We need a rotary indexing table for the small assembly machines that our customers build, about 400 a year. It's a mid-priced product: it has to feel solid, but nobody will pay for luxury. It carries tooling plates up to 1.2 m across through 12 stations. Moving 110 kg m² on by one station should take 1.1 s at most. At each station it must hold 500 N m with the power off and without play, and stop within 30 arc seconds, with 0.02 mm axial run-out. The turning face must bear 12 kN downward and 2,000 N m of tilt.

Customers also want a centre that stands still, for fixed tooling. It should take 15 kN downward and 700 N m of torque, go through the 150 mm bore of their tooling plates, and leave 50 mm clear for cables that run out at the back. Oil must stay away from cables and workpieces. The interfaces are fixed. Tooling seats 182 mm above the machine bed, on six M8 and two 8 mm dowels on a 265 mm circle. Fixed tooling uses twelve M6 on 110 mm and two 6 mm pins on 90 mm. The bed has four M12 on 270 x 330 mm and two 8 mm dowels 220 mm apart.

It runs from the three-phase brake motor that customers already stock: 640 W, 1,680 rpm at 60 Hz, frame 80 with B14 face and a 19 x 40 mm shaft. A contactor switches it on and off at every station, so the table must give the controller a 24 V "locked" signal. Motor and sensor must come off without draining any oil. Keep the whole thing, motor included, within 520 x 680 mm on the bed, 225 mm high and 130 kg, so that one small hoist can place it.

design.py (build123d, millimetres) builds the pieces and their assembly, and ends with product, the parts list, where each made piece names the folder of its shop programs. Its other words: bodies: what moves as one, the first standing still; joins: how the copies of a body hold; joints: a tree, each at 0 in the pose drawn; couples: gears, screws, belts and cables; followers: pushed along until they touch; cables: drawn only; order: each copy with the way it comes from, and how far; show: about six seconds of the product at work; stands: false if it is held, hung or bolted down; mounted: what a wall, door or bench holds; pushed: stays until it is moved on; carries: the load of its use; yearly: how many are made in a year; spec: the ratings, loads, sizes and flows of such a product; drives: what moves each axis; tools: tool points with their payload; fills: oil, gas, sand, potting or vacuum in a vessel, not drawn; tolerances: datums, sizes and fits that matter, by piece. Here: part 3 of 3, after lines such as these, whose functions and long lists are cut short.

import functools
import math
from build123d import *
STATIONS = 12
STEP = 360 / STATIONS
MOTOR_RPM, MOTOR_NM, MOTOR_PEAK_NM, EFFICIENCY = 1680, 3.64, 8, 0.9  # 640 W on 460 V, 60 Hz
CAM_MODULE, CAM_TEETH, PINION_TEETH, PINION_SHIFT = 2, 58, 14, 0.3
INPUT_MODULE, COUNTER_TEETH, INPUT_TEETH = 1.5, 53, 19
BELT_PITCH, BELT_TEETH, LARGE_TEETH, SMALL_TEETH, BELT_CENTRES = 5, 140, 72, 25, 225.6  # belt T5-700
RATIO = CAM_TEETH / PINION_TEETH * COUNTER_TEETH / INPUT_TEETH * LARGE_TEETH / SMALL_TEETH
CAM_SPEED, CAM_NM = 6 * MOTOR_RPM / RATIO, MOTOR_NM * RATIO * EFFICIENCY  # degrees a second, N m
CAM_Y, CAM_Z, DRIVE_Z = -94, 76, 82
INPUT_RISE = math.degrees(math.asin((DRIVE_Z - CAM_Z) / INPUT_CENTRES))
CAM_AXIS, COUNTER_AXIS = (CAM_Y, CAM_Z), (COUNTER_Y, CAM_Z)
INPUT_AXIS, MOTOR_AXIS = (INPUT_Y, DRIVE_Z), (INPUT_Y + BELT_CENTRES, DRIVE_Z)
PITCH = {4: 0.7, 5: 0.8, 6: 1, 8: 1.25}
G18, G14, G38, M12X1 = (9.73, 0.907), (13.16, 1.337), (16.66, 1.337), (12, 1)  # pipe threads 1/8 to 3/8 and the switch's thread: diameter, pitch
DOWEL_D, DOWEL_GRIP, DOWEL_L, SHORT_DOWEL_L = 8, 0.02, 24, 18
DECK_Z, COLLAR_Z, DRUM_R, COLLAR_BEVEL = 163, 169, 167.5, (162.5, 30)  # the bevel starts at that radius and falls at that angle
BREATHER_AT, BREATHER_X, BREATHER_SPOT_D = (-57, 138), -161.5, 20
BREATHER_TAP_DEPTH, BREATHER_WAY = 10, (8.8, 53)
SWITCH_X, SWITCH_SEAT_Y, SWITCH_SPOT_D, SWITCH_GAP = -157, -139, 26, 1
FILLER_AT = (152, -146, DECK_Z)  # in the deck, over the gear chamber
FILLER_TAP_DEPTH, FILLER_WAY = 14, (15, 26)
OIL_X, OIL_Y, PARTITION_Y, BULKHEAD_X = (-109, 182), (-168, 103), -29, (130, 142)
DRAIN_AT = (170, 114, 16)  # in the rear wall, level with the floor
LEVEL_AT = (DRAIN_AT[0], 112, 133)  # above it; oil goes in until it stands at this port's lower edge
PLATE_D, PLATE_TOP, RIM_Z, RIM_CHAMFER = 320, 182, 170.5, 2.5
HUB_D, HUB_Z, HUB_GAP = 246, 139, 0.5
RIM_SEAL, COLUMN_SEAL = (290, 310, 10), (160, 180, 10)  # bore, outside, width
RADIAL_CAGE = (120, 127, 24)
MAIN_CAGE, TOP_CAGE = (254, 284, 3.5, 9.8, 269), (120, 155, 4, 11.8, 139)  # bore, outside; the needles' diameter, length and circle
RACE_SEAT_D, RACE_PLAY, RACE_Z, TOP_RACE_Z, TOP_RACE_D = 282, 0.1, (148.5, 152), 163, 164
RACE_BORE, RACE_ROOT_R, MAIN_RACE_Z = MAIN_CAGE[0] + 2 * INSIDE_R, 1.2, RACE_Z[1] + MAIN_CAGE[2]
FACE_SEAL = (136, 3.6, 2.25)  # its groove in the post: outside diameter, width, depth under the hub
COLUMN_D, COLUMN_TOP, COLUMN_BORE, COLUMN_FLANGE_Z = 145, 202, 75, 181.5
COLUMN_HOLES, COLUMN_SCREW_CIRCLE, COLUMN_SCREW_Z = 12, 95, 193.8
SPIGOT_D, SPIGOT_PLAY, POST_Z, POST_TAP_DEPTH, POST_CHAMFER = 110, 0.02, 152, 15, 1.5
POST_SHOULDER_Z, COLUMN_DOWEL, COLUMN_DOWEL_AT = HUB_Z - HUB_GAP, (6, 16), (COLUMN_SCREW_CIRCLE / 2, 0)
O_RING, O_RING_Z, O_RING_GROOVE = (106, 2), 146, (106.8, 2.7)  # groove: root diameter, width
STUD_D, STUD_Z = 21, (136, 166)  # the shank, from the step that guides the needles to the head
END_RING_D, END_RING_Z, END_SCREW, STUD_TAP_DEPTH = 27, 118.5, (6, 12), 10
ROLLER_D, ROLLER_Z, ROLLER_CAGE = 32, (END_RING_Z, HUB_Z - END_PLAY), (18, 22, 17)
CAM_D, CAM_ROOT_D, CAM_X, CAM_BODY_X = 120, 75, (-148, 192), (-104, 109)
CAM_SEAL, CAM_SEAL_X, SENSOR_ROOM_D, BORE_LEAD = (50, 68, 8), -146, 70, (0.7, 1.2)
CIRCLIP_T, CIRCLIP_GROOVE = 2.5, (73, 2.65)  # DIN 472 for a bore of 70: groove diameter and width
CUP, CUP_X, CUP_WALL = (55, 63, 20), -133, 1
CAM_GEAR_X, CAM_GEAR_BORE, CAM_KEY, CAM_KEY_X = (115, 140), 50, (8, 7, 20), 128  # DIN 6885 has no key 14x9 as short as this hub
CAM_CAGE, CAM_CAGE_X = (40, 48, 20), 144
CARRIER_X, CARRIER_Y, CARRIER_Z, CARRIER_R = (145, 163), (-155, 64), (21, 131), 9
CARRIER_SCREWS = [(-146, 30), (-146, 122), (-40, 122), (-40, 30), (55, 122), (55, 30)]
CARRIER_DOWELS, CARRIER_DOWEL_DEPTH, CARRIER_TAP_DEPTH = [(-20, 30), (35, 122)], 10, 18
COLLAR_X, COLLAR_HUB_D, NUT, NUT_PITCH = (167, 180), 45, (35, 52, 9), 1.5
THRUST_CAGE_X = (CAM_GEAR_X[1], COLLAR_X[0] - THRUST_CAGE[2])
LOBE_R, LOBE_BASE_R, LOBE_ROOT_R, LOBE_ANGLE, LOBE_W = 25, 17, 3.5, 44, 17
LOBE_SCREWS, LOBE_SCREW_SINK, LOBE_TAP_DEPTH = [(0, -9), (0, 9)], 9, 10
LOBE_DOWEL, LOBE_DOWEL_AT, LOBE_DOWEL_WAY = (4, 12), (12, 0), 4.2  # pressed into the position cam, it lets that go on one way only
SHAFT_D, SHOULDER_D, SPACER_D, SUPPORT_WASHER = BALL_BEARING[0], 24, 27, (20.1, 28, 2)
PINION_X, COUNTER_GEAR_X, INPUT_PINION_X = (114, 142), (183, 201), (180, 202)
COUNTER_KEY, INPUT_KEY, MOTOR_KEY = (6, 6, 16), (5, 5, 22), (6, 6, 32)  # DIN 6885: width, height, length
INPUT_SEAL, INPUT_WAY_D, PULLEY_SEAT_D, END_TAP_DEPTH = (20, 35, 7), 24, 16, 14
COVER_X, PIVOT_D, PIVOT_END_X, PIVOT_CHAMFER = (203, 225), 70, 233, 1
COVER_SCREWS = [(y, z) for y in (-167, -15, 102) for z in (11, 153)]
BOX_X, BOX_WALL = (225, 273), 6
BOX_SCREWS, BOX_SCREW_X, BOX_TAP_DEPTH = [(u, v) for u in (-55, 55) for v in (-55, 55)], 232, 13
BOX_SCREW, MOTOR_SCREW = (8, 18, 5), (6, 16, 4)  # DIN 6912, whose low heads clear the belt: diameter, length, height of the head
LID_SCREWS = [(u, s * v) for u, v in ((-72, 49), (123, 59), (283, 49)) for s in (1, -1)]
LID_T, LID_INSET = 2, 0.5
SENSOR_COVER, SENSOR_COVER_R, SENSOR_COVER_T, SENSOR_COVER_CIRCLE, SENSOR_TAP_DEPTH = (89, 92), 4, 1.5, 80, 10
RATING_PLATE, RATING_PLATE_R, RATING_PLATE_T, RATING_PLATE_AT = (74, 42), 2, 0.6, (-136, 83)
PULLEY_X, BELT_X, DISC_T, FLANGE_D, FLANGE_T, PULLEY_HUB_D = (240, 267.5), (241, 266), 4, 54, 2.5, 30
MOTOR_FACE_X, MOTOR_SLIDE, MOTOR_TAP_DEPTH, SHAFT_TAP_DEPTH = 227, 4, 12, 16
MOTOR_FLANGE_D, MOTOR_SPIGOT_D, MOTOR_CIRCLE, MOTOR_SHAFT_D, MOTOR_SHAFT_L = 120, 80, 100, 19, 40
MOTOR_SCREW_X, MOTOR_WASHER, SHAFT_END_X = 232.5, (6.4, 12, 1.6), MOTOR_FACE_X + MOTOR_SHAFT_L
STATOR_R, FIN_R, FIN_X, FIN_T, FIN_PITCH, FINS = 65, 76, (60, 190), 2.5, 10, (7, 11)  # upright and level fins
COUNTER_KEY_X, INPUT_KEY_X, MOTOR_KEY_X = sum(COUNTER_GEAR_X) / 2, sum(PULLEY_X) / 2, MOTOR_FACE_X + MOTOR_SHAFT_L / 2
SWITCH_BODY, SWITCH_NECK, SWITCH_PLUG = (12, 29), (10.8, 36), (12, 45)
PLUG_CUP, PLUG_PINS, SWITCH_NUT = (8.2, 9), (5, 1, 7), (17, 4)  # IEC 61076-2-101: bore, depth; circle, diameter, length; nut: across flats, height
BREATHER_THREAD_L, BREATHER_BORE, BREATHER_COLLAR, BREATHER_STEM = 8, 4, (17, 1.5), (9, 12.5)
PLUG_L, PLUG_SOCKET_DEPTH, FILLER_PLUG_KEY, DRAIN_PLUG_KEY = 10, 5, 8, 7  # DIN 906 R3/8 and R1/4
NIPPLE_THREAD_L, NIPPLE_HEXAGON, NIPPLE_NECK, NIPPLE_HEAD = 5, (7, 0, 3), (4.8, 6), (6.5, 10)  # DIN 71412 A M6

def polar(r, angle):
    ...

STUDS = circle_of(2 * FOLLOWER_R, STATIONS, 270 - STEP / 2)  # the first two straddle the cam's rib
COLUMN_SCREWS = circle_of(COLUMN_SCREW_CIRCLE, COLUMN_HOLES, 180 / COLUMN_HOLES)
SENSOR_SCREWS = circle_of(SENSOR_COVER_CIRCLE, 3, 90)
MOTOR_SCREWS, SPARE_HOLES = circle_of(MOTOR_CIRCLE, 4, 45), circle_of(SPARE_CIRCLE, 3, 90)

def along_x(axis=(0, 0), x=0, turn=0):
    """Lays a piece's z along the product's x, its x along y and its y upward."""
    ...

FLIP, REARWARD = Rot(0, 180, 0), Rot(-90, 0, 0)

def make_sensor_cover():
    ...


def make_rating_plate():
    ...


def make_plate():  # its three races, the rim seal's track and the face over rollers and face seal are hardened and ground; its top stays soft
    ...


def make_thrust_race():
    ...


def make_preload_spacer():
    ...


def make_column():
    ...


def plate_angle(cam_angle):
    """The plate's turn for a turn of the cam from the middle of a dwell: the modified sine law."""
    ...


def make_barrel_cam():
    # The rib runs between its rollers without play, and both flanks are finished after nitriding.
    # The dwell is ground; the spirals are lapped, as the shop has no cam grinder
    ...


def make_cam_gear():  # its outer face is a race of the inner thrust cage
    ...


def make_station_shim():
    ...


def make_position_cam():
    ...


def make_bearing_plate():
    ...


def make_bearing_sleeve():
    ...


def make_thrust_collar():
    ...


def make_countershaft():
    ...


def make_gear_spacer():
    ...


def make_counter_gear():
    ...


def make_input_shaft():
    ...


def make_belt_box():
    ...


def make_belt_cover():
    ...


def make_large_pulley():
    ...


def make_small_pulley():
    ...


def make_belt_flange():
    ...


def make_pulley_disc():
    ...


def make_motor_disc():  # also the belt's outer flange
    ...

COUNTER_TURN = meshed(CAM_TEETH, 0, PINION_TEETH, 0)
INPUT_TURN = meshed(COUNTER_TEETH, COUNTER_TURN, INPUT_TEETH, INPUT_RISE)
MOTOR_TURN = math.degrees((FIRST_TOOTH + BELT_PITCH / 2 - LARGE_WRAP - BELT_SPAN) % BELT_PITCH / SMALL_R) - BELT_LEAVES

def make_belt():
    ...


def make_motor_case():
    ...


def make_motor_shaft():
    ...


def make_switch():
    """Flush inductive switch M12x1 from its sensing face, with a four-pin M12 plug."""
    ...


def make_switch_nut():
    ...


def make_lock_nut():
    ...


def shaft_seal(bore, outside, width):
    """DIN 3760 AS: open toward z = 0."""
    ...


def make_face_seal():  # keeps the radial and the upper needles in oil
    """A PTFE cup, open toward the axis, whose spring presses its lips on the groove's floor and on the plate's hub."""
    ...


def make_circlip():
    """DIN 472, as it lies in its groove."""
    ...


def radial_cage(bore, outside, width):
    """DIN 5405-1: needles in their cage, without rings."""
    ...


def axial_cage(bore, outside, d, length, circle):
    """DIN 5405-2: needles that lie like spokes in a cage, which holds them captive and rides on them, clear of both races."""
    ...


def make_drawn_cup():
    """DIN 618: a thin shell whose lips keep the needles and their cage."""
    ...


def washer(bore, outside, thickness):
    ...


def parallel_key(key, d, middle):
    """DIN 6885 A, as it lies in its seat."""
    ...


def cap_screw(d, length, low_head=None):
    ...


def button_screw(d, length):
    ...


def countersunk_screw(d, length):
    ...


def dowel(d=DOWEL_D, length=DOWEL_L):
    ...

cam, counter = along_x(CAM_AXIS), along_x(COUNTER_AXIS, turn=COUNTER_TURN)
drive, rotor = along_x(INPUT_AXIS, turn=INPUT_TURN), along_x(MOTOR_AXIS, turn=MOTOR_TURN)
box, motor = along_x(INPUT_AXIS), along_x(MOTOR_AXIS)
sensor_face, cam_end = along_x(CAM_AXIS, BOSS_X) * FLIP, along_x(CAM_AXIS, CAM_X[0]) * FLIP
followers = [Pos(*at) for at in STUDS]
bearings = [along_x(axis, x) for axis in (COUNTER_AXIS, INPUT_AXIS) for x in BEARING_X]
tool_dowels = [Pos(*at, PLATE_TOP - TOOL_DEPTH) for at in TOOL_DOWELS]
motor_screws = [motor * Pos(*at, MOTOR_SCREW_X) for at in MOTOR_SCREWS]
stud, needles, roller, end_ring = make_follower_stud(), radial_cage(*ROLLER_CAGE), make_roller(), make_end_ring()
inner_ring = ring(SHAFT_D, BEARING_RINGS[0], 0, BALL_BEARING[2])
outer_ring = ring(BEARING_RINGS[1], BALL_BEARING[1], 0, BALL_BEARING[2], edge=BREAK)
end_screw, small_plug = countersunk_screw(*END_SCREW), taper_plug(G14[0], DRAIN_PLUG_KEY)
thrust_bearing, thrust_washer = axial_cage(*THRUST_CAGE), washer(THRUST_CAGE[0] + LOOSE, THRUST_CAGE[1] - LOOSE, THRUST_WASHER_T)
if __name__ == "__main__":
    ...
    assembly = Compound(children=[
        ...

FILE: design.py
        along_x(RATING_PLATE_AT, COVER_X[1]) * make_rating_plate(),  # Rating plate-1

        Location() * make_plate(),  # Plate-1
        *[place * stud for place in followers],  # Follower stud
        *[place * Pos(0, 0, END_RING_Z) * needles for place in followers],  # Roller needles
        *[place * roller for place in followers],  # Roller
        *[place * Pos(0, 0, END_RING_Z) * FLIP * end_ring for place in followers],  # End ring
        *[place * Pos(0, 0, END_RING_Z - DISC_T) * FLIP * end_screw for place in followers],  # End ring screw
        tool_dowels[0] * dowel(),  # Long dowel-1
        tool_dowels[1] * dowel(length=SHORT_DOWEL_L),  # Short dowel-1
        Location() * make_thrust_race(),  # Thrust race-1
        Pos(0, 0, RACE_Z[1]) * axial_cage(*MAIN_CAGE),  # Thrust cage-1
        Pos(0, 0, HUB_Z - FACE_SEAL[2]) * make_face_seal(),  # Face seal-1
        Pos(0, 0, HUB_Z) * radial_cage(*RADIAL_CAGE),  # Plate radial bearing-1
        Pos(0, 0, TOP_RACE_Z) * axial_cage(*TOP_CAGE),  # Upper thrust cage-1
        Pos(0, 0, COLLAR_Z - RIM_SEAL[2]) * shaft_seal(*RIM_SEAL),  # Rim seal-1
        Pos(0, 0, COLUMN_FLANGE_Z - COLUMN_SEAL[2]) * shaft_seal(*COLUMN_SEAL),  # Column seal-1
        Pos(0, 0, O_RING_Z) * Torus(sum(O_RING) / 2, O_RING[1] / 2),  # Spigot O-ring-1
        Location() * make_preload_spacer(),  # Preload spacer-1
        Location() * make_column(),  # Column-1
        Pos(*COLUMN_DOWEL_AT, POST_Z - COLUMN_DOWEL[1] / 2) * dowel(*COLUMN_DOWEL),  # Column dowel-1
        *[Pos(*at, COLUMN_SCREW_Z) * cap_screw(8, 55) for at in COLUMN_SCREWS],  # Column screw

        cam * make_barrel_cam(),  # Barrel cam-1
        cam * parallel_key(CAM_KEY, CAM_GEAR_BORE, CAM_KEY_X),  # Cam key-1
        cam * make_cam_gear(),  # Cam gear-1
        along_x(CAM_AXIS, CUP_X) * make_drawn_cup(),  # Cam cup bearing-1
        along_x(CAM_AXIS, CAM_SEAL_X + CAM_SEAL[2]) * FLIP * shaft_seal(*CAM_SEAL),  # Cam seal-1
        along_x(CAM_AXIS, CAM_SEAL_X - CIRCLIP_T) * make_circlip(),  # Circlip-1

        along_x() * make_bearing_plate(),  # Bearing plate-1
        *[along_x(at, CARRIER_X[1]) * cap_screw(8, 30) for at in CARRIER_SCREWS],  # Bearing plate screw
        *[along_x(at, CARRIER_X[0] - CARRIER_DOWEL_DEPTH) * dowel() for at in CARRIER_DOWELS],  # Bearing plate dowel
        cam * make_bearing_sleeve(),  # Bearing sleeve-1
        along_x(CAM_AXIS, CAM_CAGE_X) * radial_cage(*CAM_CAGE),  # Cam radial bearing-1
        *[along_x(CAM_AXIS, x) * thrust_bearing for x in THRUST_CAGE_X],  # Cam thrust bearing
        cam * make_station_shim(),  # Station shim-1
        along_x(CAM_AXIS, CARRIER_X[1]) * thrust_washer,  # Thrust washer-1
        cam * make_thrust_collar(),  # Thrust collar-1
        along_x(CAM_AXIS, COLLAR_X[1]) * make_lock_nut(),  # Lock nut-1
        cam_end * make_position_cam(),  # Position cam-1
        cam_end * Pos(*LOBE_DOWEL_AT, -LOBE_DOWEL[1] / 2) * dowel(*LOBE_DOWEL),  # Position cam dowel-1
        *[cam_end * Pos(*at, LOBE_W - LOBE_SCREW_SINK) * cap_screw(5, 16) for at in LOBE_SCREWS],  # Position cam screw
        Location((SWITCH_X, CAM_Y - LOBE_R - SWITCH_GAP, CAM_Z), (90, 0, 0)) * make_switch(),  # Proximity switch-1
        Location((SWITCH_X, SWITCH_SEAT_Y, CAM_Z), (90, 0, 0)) * make_switch_nut(),  # Switch nut-1
        sensor_face * make_sensor_cover(),  # Sensor cover-1
        *[sensor_face * Pos(*at, SENSOR_COVER_T) * button_screw(6, 10) for at in SENSOR_SCREWS],  # Sensor cover screw

        counter * make_countershaft(),  # Countershaft-1
        counter * make_gear_spacer(),  # Gear spacer-1
        counter * parallel_key(COUNTER_KEY, SHAFT_D, COUNTER_KEY_X),  # Counter key-1
        counter * make_counter_gear(),  # Counter gear-1
        along_x(COUNTER_AXIS, COUNTER_GEAR_X[1]) * washer(*SUPPORT_WASHER),  # Support washer-1
        drive * make_input_shaft(),  # Input shaft-1
        *[place * inner_ring for place in bearings],  # Bearing inner ring
        *[place * outer_ring for place in bearings],  # Bearing outer ring
        along_x(INPUT_AXIS, COVER_X[1]) * shaft_seal(*INPUT_SEAL),  # Input seal-1

        box * make_belt_box(),  # Belt box-1
        *[box * Pos(*at, BOX_SCREW_X) * cap_screw(*BOX_SCREW) for at in BOX_SCREWS],  # Box screw
        motor * make_motor_case(),  # Motor case-1
        rotor * make_motor_shaft(),  # Motor shaft-1
        *[place * washer(*MOTOR_WASHER) for place in motor_screws],  # Motor washer
        *[place * Pos(0, 0, MOTOR_WASHER[2]) * cap_screw(*MOTOR_SCREW) for place in motor_screws],  # Motor screw
        rotor * parallel_key(MOTOR_KEY, MOTOR_SHAFT_D, MOTOR_KEY_X),  # Motor key-1
        rotor * make_small_pulley(),  # Small pulley-1
        rotor * make_belt_flange(),  # Belt flange-1
        rotor * Pos(0, 0, PULLEY_X[1]) * make_motor_disc(),  # Motor disc-1
        drive * parallel_key(INPUT_KEY, PULLEY_SEAT_D, INPUT_KEY_X),  # Input key-1
        drive * make_large_pulley(),  # Large pulley-1
        drive * Pos(0, 0, PULLEY_X[1]) * make_pulley_disc(),  # Pulley disc-1
        *[shaft * Pos(0, 0, PULLEY_X[1] + DISC_T) * countersunk_screw(6, 16) for shaft in (drive, rotor)],  # Disc screw
        box * make_belt(),  # Belt-1
        box * Pos(0, 0, BOX_X[1]) * make_belt_cover(),  # Belt cover-1
        *[box * Pos(*at, BOX_X[1] + LID_T) * button_screw(5, 12) for at in LID_SCREWS],  # Belt cover screw
    ])


# ================================================================ product
def copies(name, count):
    return [f"{name}-{k + 1}" for k in range(count)]


def made(folder, material, finish, **more):
    return {"folder": folder, "material": material, "finish": finish, **more}


def bought(name, grams, material="steel", finish="steel", **more):
    return {"bought": name, "material": material, "finish": finish, "grams": grams, **more}


def thread(d, pitch, start, end, male=True, at=(0, 0)):
    return {"male": male, "d": d, "pitch": pitch, "from": [*at, start], "to": [*at, end]}


def port(d, pitch, mouth, inward):
    return {"male": False, "d": d, "pitch": pitch, "from": list(mouth), "to": [a + b for a, b in zip(mouth, inward)]}


def put(names, way, travel):
    return {"put": [names] if isinstance(names, str) else names, "from": way, "travel": travel}


def shaft_joint(name, axis, x):
    return {"name": name, "type": "hinge", "on": "frame", "moves": name, "at": [x, *axis], "axis": [1, 0, 0]}


def upright_joint(name, on, at, z):
    return {"name": name, "type": "hinge", "on": on, "moves": name, "at": [*at, z], "axis": [0, 0, 1]}


def pose(cam_angle):
    """Plate and thrust cages at a turn of the cam: a cage runs half as fast as its moving race."""
    index = round(plate_angle(cam_angle), 3)
    return {"cam": cam_angle, "index": index, **dict.fromkeys(PLATE_CAGES, round(index / 2, 1)), **dict.fromkeys(CAM_CAGES, cam_angle // 2)}


PAINT, CASE_STEEL, BEARING_STEEL = "#e3e5d3 paint", "case-hardening steel 16MnCr5", "bearing steel 100Cr6"
MOTOR = "three-phase brake motor IEC 80 B14, 230/460 V 60 Hz 640 W, 4 poles, with thermal protector and spring brake 24 V"
SMALL_PLUG = bought("taper screw plug DIN 906 R1/4, coated with sealant", 8, finish=PAINT, threads=[thread(*G14, 0, -PLUG_L)])
UP, DOWN, GEAR_END, SENSOR_END, FRONT, REAR = [0, 0, 1], [0, 0, -1], [1, 0, 0], [-1, 0, 0], [0, -1, 0], [0, 1, 0]
ROLLERS = [f"roller {k + 1}" for k in range(STATIONS)]
PLATE_CAGES, CAM_CAGES = ["lower cage", "upper cage"], ["inner cam cage", "outer cam cage"]

product = {
    "name": "Rotary indexing table, 320 mm, 12 stations",
    "yearly": 400,
    "pieces": {
        "Housing": made("housing", "cast iron", PAINT, threads=[
            port(*M12X1, (SWITCH_X, SWITCH_SEAT_Y, CAM_Z), (0, CAM_Y - SENSOR_ROOM_D / 2 - SWITCH_SEAT_Y, 0)),
            port(*G18, (BREATHER_X, *BREATHER_AT), (BREATHER_TAP_DEPTH, 0, 0)),
            port(*G38, FILLER_AT, (0, 0, -FILLER_TAP_DEPTH)),
            *[port(*G14, at, (0, OIL_Y[1] - at[1], 0)) for at in (DRAIN_AT, LEVEL_AT)]]),
        "Gear cover": made("gear_cover", "cast iron", PAINT),
        "Cover gasket": made("cover_gasket", "card", "card"),  # oil-proof gasket paper
        "Sensor cover": made("sensor_cover", "steel DC01", PAINT),
        "Rating plate": made("rating_plate", "aluminium 5052-H32", "aluminium"),
        "Plate": made("plate", "alloy steel 42CrMo4", "steel"),
        "Follower stud": made("follower_stud", CASE_STEEL, "steel"),
        "Roller": made("roller", BEARING_STEEL, "steel"),
        "End ring": made("end_ring", CASE_STEEL, "steel"),
        "Thrust race": made("thrust_race", BEARING_STEEL, "steel"),
        "Preload spacer": made("preload_spacer", BEARING_STEEL, "steel"),
        "Column": made("column", "alloy steel 42CrMo4", "steel"),
        "Barrel cam": made("barrel_cam", "nitriding steel 31CrMoV9", "steel", threads=[thread(NUT[0], NUT_PITCH, CAM_X[1], COLLAR_X[1] - 1)]),
        "Cam gear": made("cam_gear", CASE_STEEL, "steel"),
        "Station shim": made("station_shim", BEARING_STEEL, "steel"),
        "Position cam": made("position_cam", "steel C45", "steel"),
        "Bearing plate": made("bearing_plate", "steel C45", "steel"),
        "Bearing sleeve": made("bearing_sleeve", BEARING_STEEL, "steel"),
        "Thrust collar": made("thrust_collar", BEARING_STEEL, "steel"),
        "Countershaft": made("countershaft", CASE_STEEL, "steel"),
        "Gear spacer": made("gear_spacer", "steel C45", "steel"),
        "Counter gear": made("counter_gear", CASE_STEEL, "steel"),
        "Input shaft": made("input_shaft", CASE_STEEL, "steel"),
        "Belt box": made("belt_box", "cast iron", PAINT),
        "Belt cover": made("belt_cover", "steel DC01", PAINT),
        "Large pulley": made("large_pulley", "steel C45", "steel"),
        "Small pulley": made("small_pulley", "steel C45", "steel"),
        "Belt flange": made("belt_flange", "steel C45", "steel"),
        "Pulley disc": made("pulley_disc", "steel C45", "steel"),
        "Motor disc": made("motor_disc", "steel C45", "steel"),

        "Motor case": bought(MOTOR, 10500, "aluminium", "black paint",
                             threads=[thread(6, 1, MOTOR_FACE_X, MOTOR_FACE_X - MOTOR_TAP_DEPTH, False, at) for at in MOTOR_SCREWS]),
        "Motor shaft": bought(MOTOR, 2800, threads=[thread(6, 1, SHAFT_END_X, SHAFT_END_X - SHAFT_TAP_DEPTH, False)]),
        "Belt": bought("timing belt T5-700, 25 wide, with steel cords", 45, "rubber PU", "black rubber"),
        "Proximity switch": bought("inductive proximity switch M12x1, flush, range 2 mm, PNP NO, 10-30 V DC, with M12 plug", 25, "brass", "nickel",
                                   inside="black plastic", threads=[thread(*M12X1, 0, SWITCH_BODY[1])]),
        "Switch nut": bought("sensor nut M12x1, 17 across flats", 4, "brass", PAINT, threads=[thread(*M12X1, 0, SWITCH_NUT[1], False)]),
        "Breather": bought("breather valve G1/8", 21, "brass", "brass", threads=[thread(*G18, 0, -BREATHER_THREAD_L)]),
        "Filler plug": bought("taper screw plug DIN 906 R3/8, coated with sealant", 14, finish=PAINT, threads=[thread(*G38, 0, -PLUG_L)]),
        "Level plug": SMALL_PLUG,
        "Drain plug": SMALL_PLUG,
        "Oil nipple": bought("lubricating nipple DIN 71412 A M6 for oil, with leakproof NBR check valve", 3, finish="zinc steel",
                             threads=[thread(6, PITCH[6], 0, -NIPPLE_THREAD_L)]),
        # The AXK series ends at a bore of 160; the bearing maker supplies the main cage in the same build, to order
        "Thrust cage": bought("axial needle roller bearing cage 254x284x3.5 for rotary tables, needles G2", 155),
        "Upper thrust cage": bought("axial needle roller bearing cage AXK 120155", 130),
        "Plate radial bearing": bought("needle roller bearing cage K 120x127x24", 165),
        "Roller needles": bought("needle roller bearing cage K 18x22x17", 11),
        "Cam cup bearing": bought("drawn cup needle roller bearing HK 5520", 78),
        "Cam radial bearing": bought("needle roller bearing cage K 40x48x20", 49),
        "Cam thrust bearing": bought("axial needle roller bearing cage AXK 6085", 33),
        "Thrust washer": bought("axial bearing washer AS 6085", 22),
        "Bearing inner ring": {"bought": "BEARING 6204"},
        "Bearing outer ring": {"bought": "BEARING 6204"},
        "Lock nut": bought("lock nut KMK 7, M35x1.5, with locking insert", 70, threads=[thread(NUT[0], NUT_PITCH, 0, NUT[2], False)]),
        "Rim seal": bought("rotary shaft seal 290x310x10 NBR", 170, "rubber NBR", "black rubber"),
        "Column seal": bought("rotary shaft seal 160x180x10 NBR", 95, "rubber NBR", "black rubber"),
        "Cam seal": bought("rotary shaft seal DIN 3760 AS 50x68x8 NBR", 22, "rubber NBR", "black rubber"),
        "Input seal": bought("rotary shaft seal DIN 3760 AS 20x35x7 NBR", 8, "rubber NBR", "black rubber"),
        "Face seal": bought("spring-energised PTFE rotary face seal for a groove 136x3.6x2.25", 6, "PTFE", "black plastic"),
        "Spigot O-ring": {"bought": "ORING 106x2", "material": "rubber NBR"},
        "Circlip": bought("internal circlip DIN 472 70x2.5", 17, "spring steel", "blackened steel", flexible=True),
        "Support washer": bought("support washer DIN 988 S 20x28x2", 5),
        "Cam key": bought("parallel key DIN 6885 A 8x7x20", 8),
        "Counter key": bought("parallel key DIN 6885 A 6x6x16", 4),
        "Input key": bought("parallel key DIN 6885 A 5x5x22", 4),
        "Motor key": bought("parallel key DIN 6885 A 6x6x32", 9),
        "Long dowel": {"bought": "ISO2338 8x24"},
        "Short dowel": {"bought": "ISO2338 8x18"},
        "Cover dowel": {"bought": "ISO2338 8x24"},
        "Bearing plate dowel": {"bought": "ISO2338 8x24"},
        "Column dowel": {"bought": "ISO2338 6x16"},
        "Position cam dowel": {"bought": "ISO2338 4x12"},
        "End ring screw": {"bought": "ISO10642 M6x12"},  # class 10.9 at 11 N m, which clamps with 11 kN
        "Column screw": {"bought": "ISO4762 M8x55", "finish": "steel"},
        "Cover screw": {"bought": "ISO4762 M8x25", "finish": "zinc steel"},
        "Bearing plate screw": {"bought": "ISO4762 M8x30"},
        "Box screw": bought("low head socket screw DIN 6912 M8x18", 11, threads=[thread(8, PITCH[8], 0, -BOX_SCREW[1])]),
        "Motor screw": bought("low head socket screw DIN 6912 M6x16", 5, threads=[thread(6, PITCH[6], 0, -MOTOR_SCREW[1])]),
        "Motor washer": {"bought": "ISO7089 M6"},
        "Position cam screw": {"bought": "ISO4762 M5x16"},
        "Disc screw": {"bought": "ISO10642 M6x16"},
        "Sensor cover screw": {"bought": "ISO7380 M6x10", "finish": PAINT},
        "Belt cover screw": {"bought": "ISO7380 M5x12", "finish": PAINT},
    },
    "bodies": {
        "frame": ["Housing-1"],
        "plate": ["Plate-1", "Long dowel-1", "Short dowel-1", "Column seal-1",
                  *[copy for name in ("Follower stud", "Roller needles", "End ring", "End ring screw") for copy in copies(name, STATIONS)]],
        **{body: [copy] for body, copy in zip(ROLLERS + CAM_CAGES, copies("Roller", STATIONS) + copies("Cam thrust bearing", 2))},
        "lower cage": ["Thrust cage-1"],
        "upper cage": ["Upper thrust cage-1"],
        "cam": ["Barrel cam-1", "Cam key-1", "Cam gear-1", "Thrust collar-1", "Lock nut-1",
                "Position cam-1", "Position cam dowel-1", *copies("Position cam screw", 2)],
        "countershaft": ["Countershaft-1", "Gear spacer-1", "Counter key-1", "Counter gear-1", "Support washer-1",
                         "Bearing inner ring-1", "Bearing inner ring-2"],
        "input shaft": ["Input shaft-1", "Bearing inner ring-3", "Bearing inner ring-4", "Input key-1", "Large pulley-1", "Pulley disc-1", "Disc screw-1"],
        "rotor": ["Motor shaft-1", "Motor key-1", "Small pulley-1", "Belt flange-1", "Motor disc-1", "Disc screw-2"],
    },
    "joins": [
        *[[stud, "Plate-1", "press"] for stud in copies("Follower stud", STATIONS)],
        *[[copy, "Plate-1", "press"] for copy in ("Long dowel-1", "Short dowel-1", "Column seal-1")],
        *[[copy, "Housing-1", "press"] for copy in ("Rim seal-1", "Cam seal-1", "Cam cup bearing-1", "Column dowel-1",
                                                    *copies("Cover dowel", 2), *copies("Bearing plate dowel", 2))],
        *[[copy, "Countershaft-1", "press"] for copy in ("Bearing inner ring-1", "Bearing inner ring-2", "Counter gear-1")],
        *[[copy, "Input shaft-1", "press"] for copy in ("Bearing inner ring-3", "Bearing inner ring-4", "Large pulley-1")],
        ["Cam gear-1", "Barrel cam-1", "press"],
        ["Position cam dowel-1", "Position cam-1", "press"],
        ["Bearing sleeve-1", "Bearing plate-1", "press"],
        ["Input seal-1", "Gear cover-1", "press"],
        ["Rating plate-1", "Gear cover-1", "glue"],
        # Removable thread locker on the screws that turn, carry the motor or take the cam's changing thrust
        *[[*pair, "glue"] for pair in zip(copies("End ring screw", STATIONS), copies("Follower stud", STATIONS))],
        ["Disc screw-1", "Input shaft-1", "glue"],
        ["Disc screw-2", "Motor shaft-1", "glue"],
        *[[screw, "Barrel cam-1", "glue"] for screw in copies("Position cam screw", 2)],
        *[[screw, "Housing-1", "glue"] for screw in copies("Bearing plate screw", len(CARRIER_SCREWS))],
        *[[screw, "Gear cover-1", "glue"] for screw in copies("Box screw", len(BOX_SCREWS))],
        *[[screw, "Motor case-1", "glue"] for screw in copies("Motor screw", len(MOTOR_SCREWS))],
    ],
    "joints": [
        shaft_joint("cam", CAM_AXIS, 0),
        {"name": "index", "type": "hinge", "on": "frame", "moves": "plate", "at": [0, 0, RACE_Z[1]], "axis": UP},
        shaft_joint("countershaft", COUNTER_AXIS, COUNTER_GEAR_X[0]),
        shaft_joint("input shaft", INPUT_AXIS, COUNTER_GEAR_X[0]),
        shaft_joint("rotor", MOTOR_AXIS, FIN_X[1]),
        *[upright_joint(body, "plate", at, sum(ROLLER_Z) / 2) for body, at in zip(ROLLERS, STUDS)],
        *[upright_joint(body, "frame", (0, 0), z) for body, z in zip(PLATE_CAGES, (RACE_Z[1], TOP_RACE_Z))],
        *[shaft_joint(body, CAM_AXIS, x) for body, x in zip(CAM_CAGES, THRUST_CAGE_X)],
    ],
    "couples": [
        {"follows": "countershaft", "drive": "cam", "ratio": -CAM_TEETH / PINION_TEETH, "between": ["Countershaft-1", "Cam gear-1"]},
        {"follows": "input shaft", "drive": "countershaft", "ratio": -COUNTER_TEETH / INPUT_TEETH, "between": ["Input shaft-1", "Counter gear-1"]},
        {"follows": "rotor", "drive": "input shaft", "ratio": LARGE_TEETH / SMALL_TEETH, "between": ["Small pulley-1", "Large pulley-1"], "belt": "Belt-1"},
    ],
    # All twelve rollers roll on the rib in turn, and two or more of them always hold it from both sides
    "followers": [{"joint": "index", "between": ["Roller-1", "Barrel cam-1"], "pushed": True}],
    "drives": [{"joint": "cam", "by": ["Motor case-1", "Motor shaft-1"], "rated": round(CAM_NM),
                "peak": round(MOTOR_PEAK_NM * RATIO * EFFICIENCY), "speed": round(CAM_SPEED), "brake": True}],
    "tools": [{"on": "Plate-1", "at": [0, 0, PLATE_TOP], "payload_kg": 500}],  # estimated; the drive is sized by the load's inertia, 128 kg m2
    "order": [
        {"put": ["Housing-1"]},
        put("Drain plug-1", REAR, 70),
        put(copies("Oil nipple", 2), REAR, 90),
        put("Column dowel-1", UP, 40),
        put("Cam cup bearing-1", SENSOR_END, 70),
        put(copies("Bearing plate dowel", 2), GEAR_END, 80),
        {"group": "camshaft", "steps": [
            {"put": ["Barrel cam-1"]}, put("Cam key-1", [0, 1, 0], 30), put("Cam gear-1", GEAR_END, 90)]},
        put("@camshaft", GEAR_END, 370),
        {"group": "bearing plate", "steps": [
            {"put": ["Bearing plate-1"]}, put("Bearing sleeve-1", GEAR_END, 40),
            put("Station shim-1", SENSOR_END, 20), put("Cam thrust bearing-1", SENSOR_END, 20)]},
        put("@bearing plate", GEAR_END, 80),
        put(copies("Bearing plate screw", len(CARRIER_SCREWS)), GEAR_END, 80),
        *[put(copy, GEAR_END, 70) for copy in ("Cam radial bearing-1", "Thrust washer-1", "Cam thrust bearing-2", "Thrust collar-1", "Lock nut-1")],
        {"group": "countershaft", "steps": [
            {"put": ["Countershaft-1"]}, put(["Bearing inner ring-1", "Bearing outer ring-1"], GEAR_END, 80), put("Gear spacer-1", GEAR_END, 70),
            put("Counter key-1", [0, *polar(1, COUNTER_TURN)], 20), put("Counter gear-1", GEAR_END, 50), put("Support washer-1", GEAR_END, 30),
            put(["Bearing inner ring-2", "Bearing outer ring-2"], GEAR_END, 30)]},
        {"group": "input shaft", "steps": [
            {"put": ["Input shaft-1"]}, put(["Bearing inner ring-3", "Bearing outer ring-3"], SENSOR_END, 30),
            put(["Bearing inner ring-4", "Bearing outer ring-4"], GEAR_END, 80)]},
        {"group": "gear shafts", "steps": [{"put": ["@countershaft"]}, put("@input shaft", [0, *polar(1, INPUT_RISE)], 40)]},
        put("@gear shafts", GEAR_END, 100),
        put(copies("Cover dowel", 2), GEAR_END, 30),
        put("Cover gasket-1", GEAR_END, 80),
        put("Gear cover-1", GEAR_END, 80),
        put(copies("Cover screw", len(COVER_SCREWS)), GEAR_END, 50),
        put("Input seal-1", GEAR_END, 60),
        *[put(copy, UP, 40) for copy in ("Face seal-1", "Spigot O-ring-1", "Thrust race-1", "Thrust cage-1", "Rim seal-1")],
        {"group": "plate", "steps": [
            {"put": ["Plate-1"]}, put(copies("Follower stud", STATIONS), UP, 80),
            *[put(copies(name, STATIONS), DOWN, 40) for name in ("Roller needles", "Roller", "End ring", "End ring screw")]]},
        put("@plate", UP, 70),
        *[put(copy, UP, 60) for copy in ("Plate radial bearing-1", "Upper thrust cage-1", "Preload spacer-1", "Column seal-1", "Column-1")],
        put(copies("Column screw", COLUMN_HOLES), UP, 80),
        put(["Long dowel-1", "Short dowel-1"], UP, 30),
        put("Cam seal-1", SENSOR_END, 40),
        put("Circlip-1", SENSOR_END, 40),
        {"group": "position cam", "steps": [{"put": ["Position cam-1"]}, put("Position cam dowel-1", GEAR_END, 20)]},
        put("@position cam", SENSOR_END, 40),
        put(copies("Position cam screw", 2), SENSOR_END, 40),
        put("Proximity switch-1", FRONT, 40),
        put("Switch nut-1", FRONT, 40),
        put("Sensor cover-1", SENSOR_END, 20),
        put(copies("Sensor cover screw", 3), SENSOR_END, 20),
        put("Belt box-1", GEAR_END, 60),
        put(copies("Box screw", 4), GEAR_END, 70),
        put("Input key-1", [0, *polar(1, INPUT_TURN)], 20),
        put("Large pulley-1", GEAR_END, 50),  # warmed, so that it slides on
        put("Pulley disc-1", GEAR_END, 20),
        put("Disc screw-1", GEAR_END, 30),
        {"group": "motor", "steps": [{"put": ["Motor case-1", "Motor shaft-1"]}, put("Motor key-1", [0, *polar(1, MOTOR_TURN)], 20)]},
        put("@motor", SENSOR_END, 60),
        put(copies("Motor washer", 4), GEAR_END, 50),
        put(copies("Motor screw", 4), GEAR_END, 60),  # tightened only once the motor has been slid to tension the belt
        put("Belt flange-1", GEAR_END, 60),
        put("Small pulley-1", GEAR_END, 50),
        put("Belt-1", GEAR_END, 40),
        put("Motor disc-1", GEAR_END, 20),
        put("Disc screw-2", GEAR_END, 30),
        put("Belt cover-1", GEAR_END, 20),
        put(copies("Belt cover screw", len(LID_SCREWS)), GEAR_END, 20),
        put("Breather-1", SENSOR_END, 20),
        {"put": ["Level plug-1"], "path": [[0, 20, 0], [0, 0, 60]]},  # once the two baths are full and the sump's oil shows at its port
        put("Filler plug-1", UP, 30),
        put("Rating plate-1", GEAR_END, 10),
    ],
    "show": [{"move": pose(angle), "seconds": round(10 / CAM_SPEED, 3), "steady": True} for angle in range(10, 6 * 360 + 1, 10)],
    "tolerances": {"Plate": {"features": [{"at": [*at, MAIN_RACE_Z], "d": STUD_D, "size": "H7"} for at in STUDS]}},  # the studs' seats
    "stands": False,
    "mounted": ["Housing-1"],  # by four M12 and two dowels; it is lifted by two eye bolts M8 on washers, in opposite tooling holes
    "carries": [{"on": ["Plate-1"], "newtons": 15000}, {"on": ["Column-1"], "newtons": 18000}],
    # CLP 680 stands 127 above the sole, at the level port: the cam, the gears, their bearings and the rollers' needles run in it
    # The plate's needles run in two small baths of the same oil, which the nipples in the window fill and which overflow into the sump
    "fills": [{"in": "Housing-1", "of": "mineral oil", "litres": 4.2}],
    # Supplies, all from the host machine's cabinet, which stands apart with its stop button; the lines end at the connectors.
    #   Motor: 230/460 V three-phase, 60 Hz, 3.0/1.5 A, from breaker and contactor; 4 x 1.5 mm2 through an M20 entry to U, V, W and earth in the terminal box.
    #   The motor's flange and the screws carry its earth on to belt box, covers and housing.
    #   Brake: 24 V DC, 1 A, switched with the motor, on by springs; thermal protector: opens the contactor's coil circuit;
    #   both by 4 x 0.75 mm2 through the second M20 entry.
    #   Proximity switch: 24 V DC, 10 mA, to the control's "locked" input; M12 plug, 1 plus, 3 minus, 4 signal.
    "cables": [],
    "spec": {
        "grams": 112000,  # with motor and oil
        "size": [457, 602, COLUMN_TOP],
        "volts": 460,
        "watts": 640,
        "mates": [["Proximity switch-1", "M12 male"], ["Proximity switch-1", "sensor M12"],
                  ["Motor case-1", "IEC 80 B14 motor", [MOTOR_FACE_X, *MOTOR_AXIS], GEAR_END],
                  ["Belt box-1", "IEC 80 B14 input", [MOTOR_FACE_X, *MOTOR_AXIS], SENSOR_END],  # recess and holes are slots
                  ["Small pulley-1", "keyed hub 19"], ["Plate-1", "PCD 265"], ["Column-1", "PCD 110"], ["Housing-1", "holes 270x330"],
                  ["Housing-1", "G1/8 port", [BREATHER_X, *BREATHER_AT], SENSOR_END],
                  ["Housing-1", "G3/8 port", list(FILLER_AT), UP]],
        "work": [{"drive": "cam", "by": "motor", "out": "index", "travel": STEP, "newtons": 400000, "rated": round(1000 * CAM_NM)}],
        "loads": [{"joint": "index", "newton_metres": 600},
                  {"on": "Plate-1", "newtons": 15000, "way": GEAR_END, "at": [0, 0, PLATE_TOP]},
                  {"on": "Plate-1", "newtons": 15000, "way": DOWN, "at": [0, -150, PLATE_TOP]},  # the rated tilt, 2250 N m
                  {"on": "Column-1", "newtons": 10000, "way": GEAR_END, "at": [0, 0, COLUMN_TOP]}],
    },
}
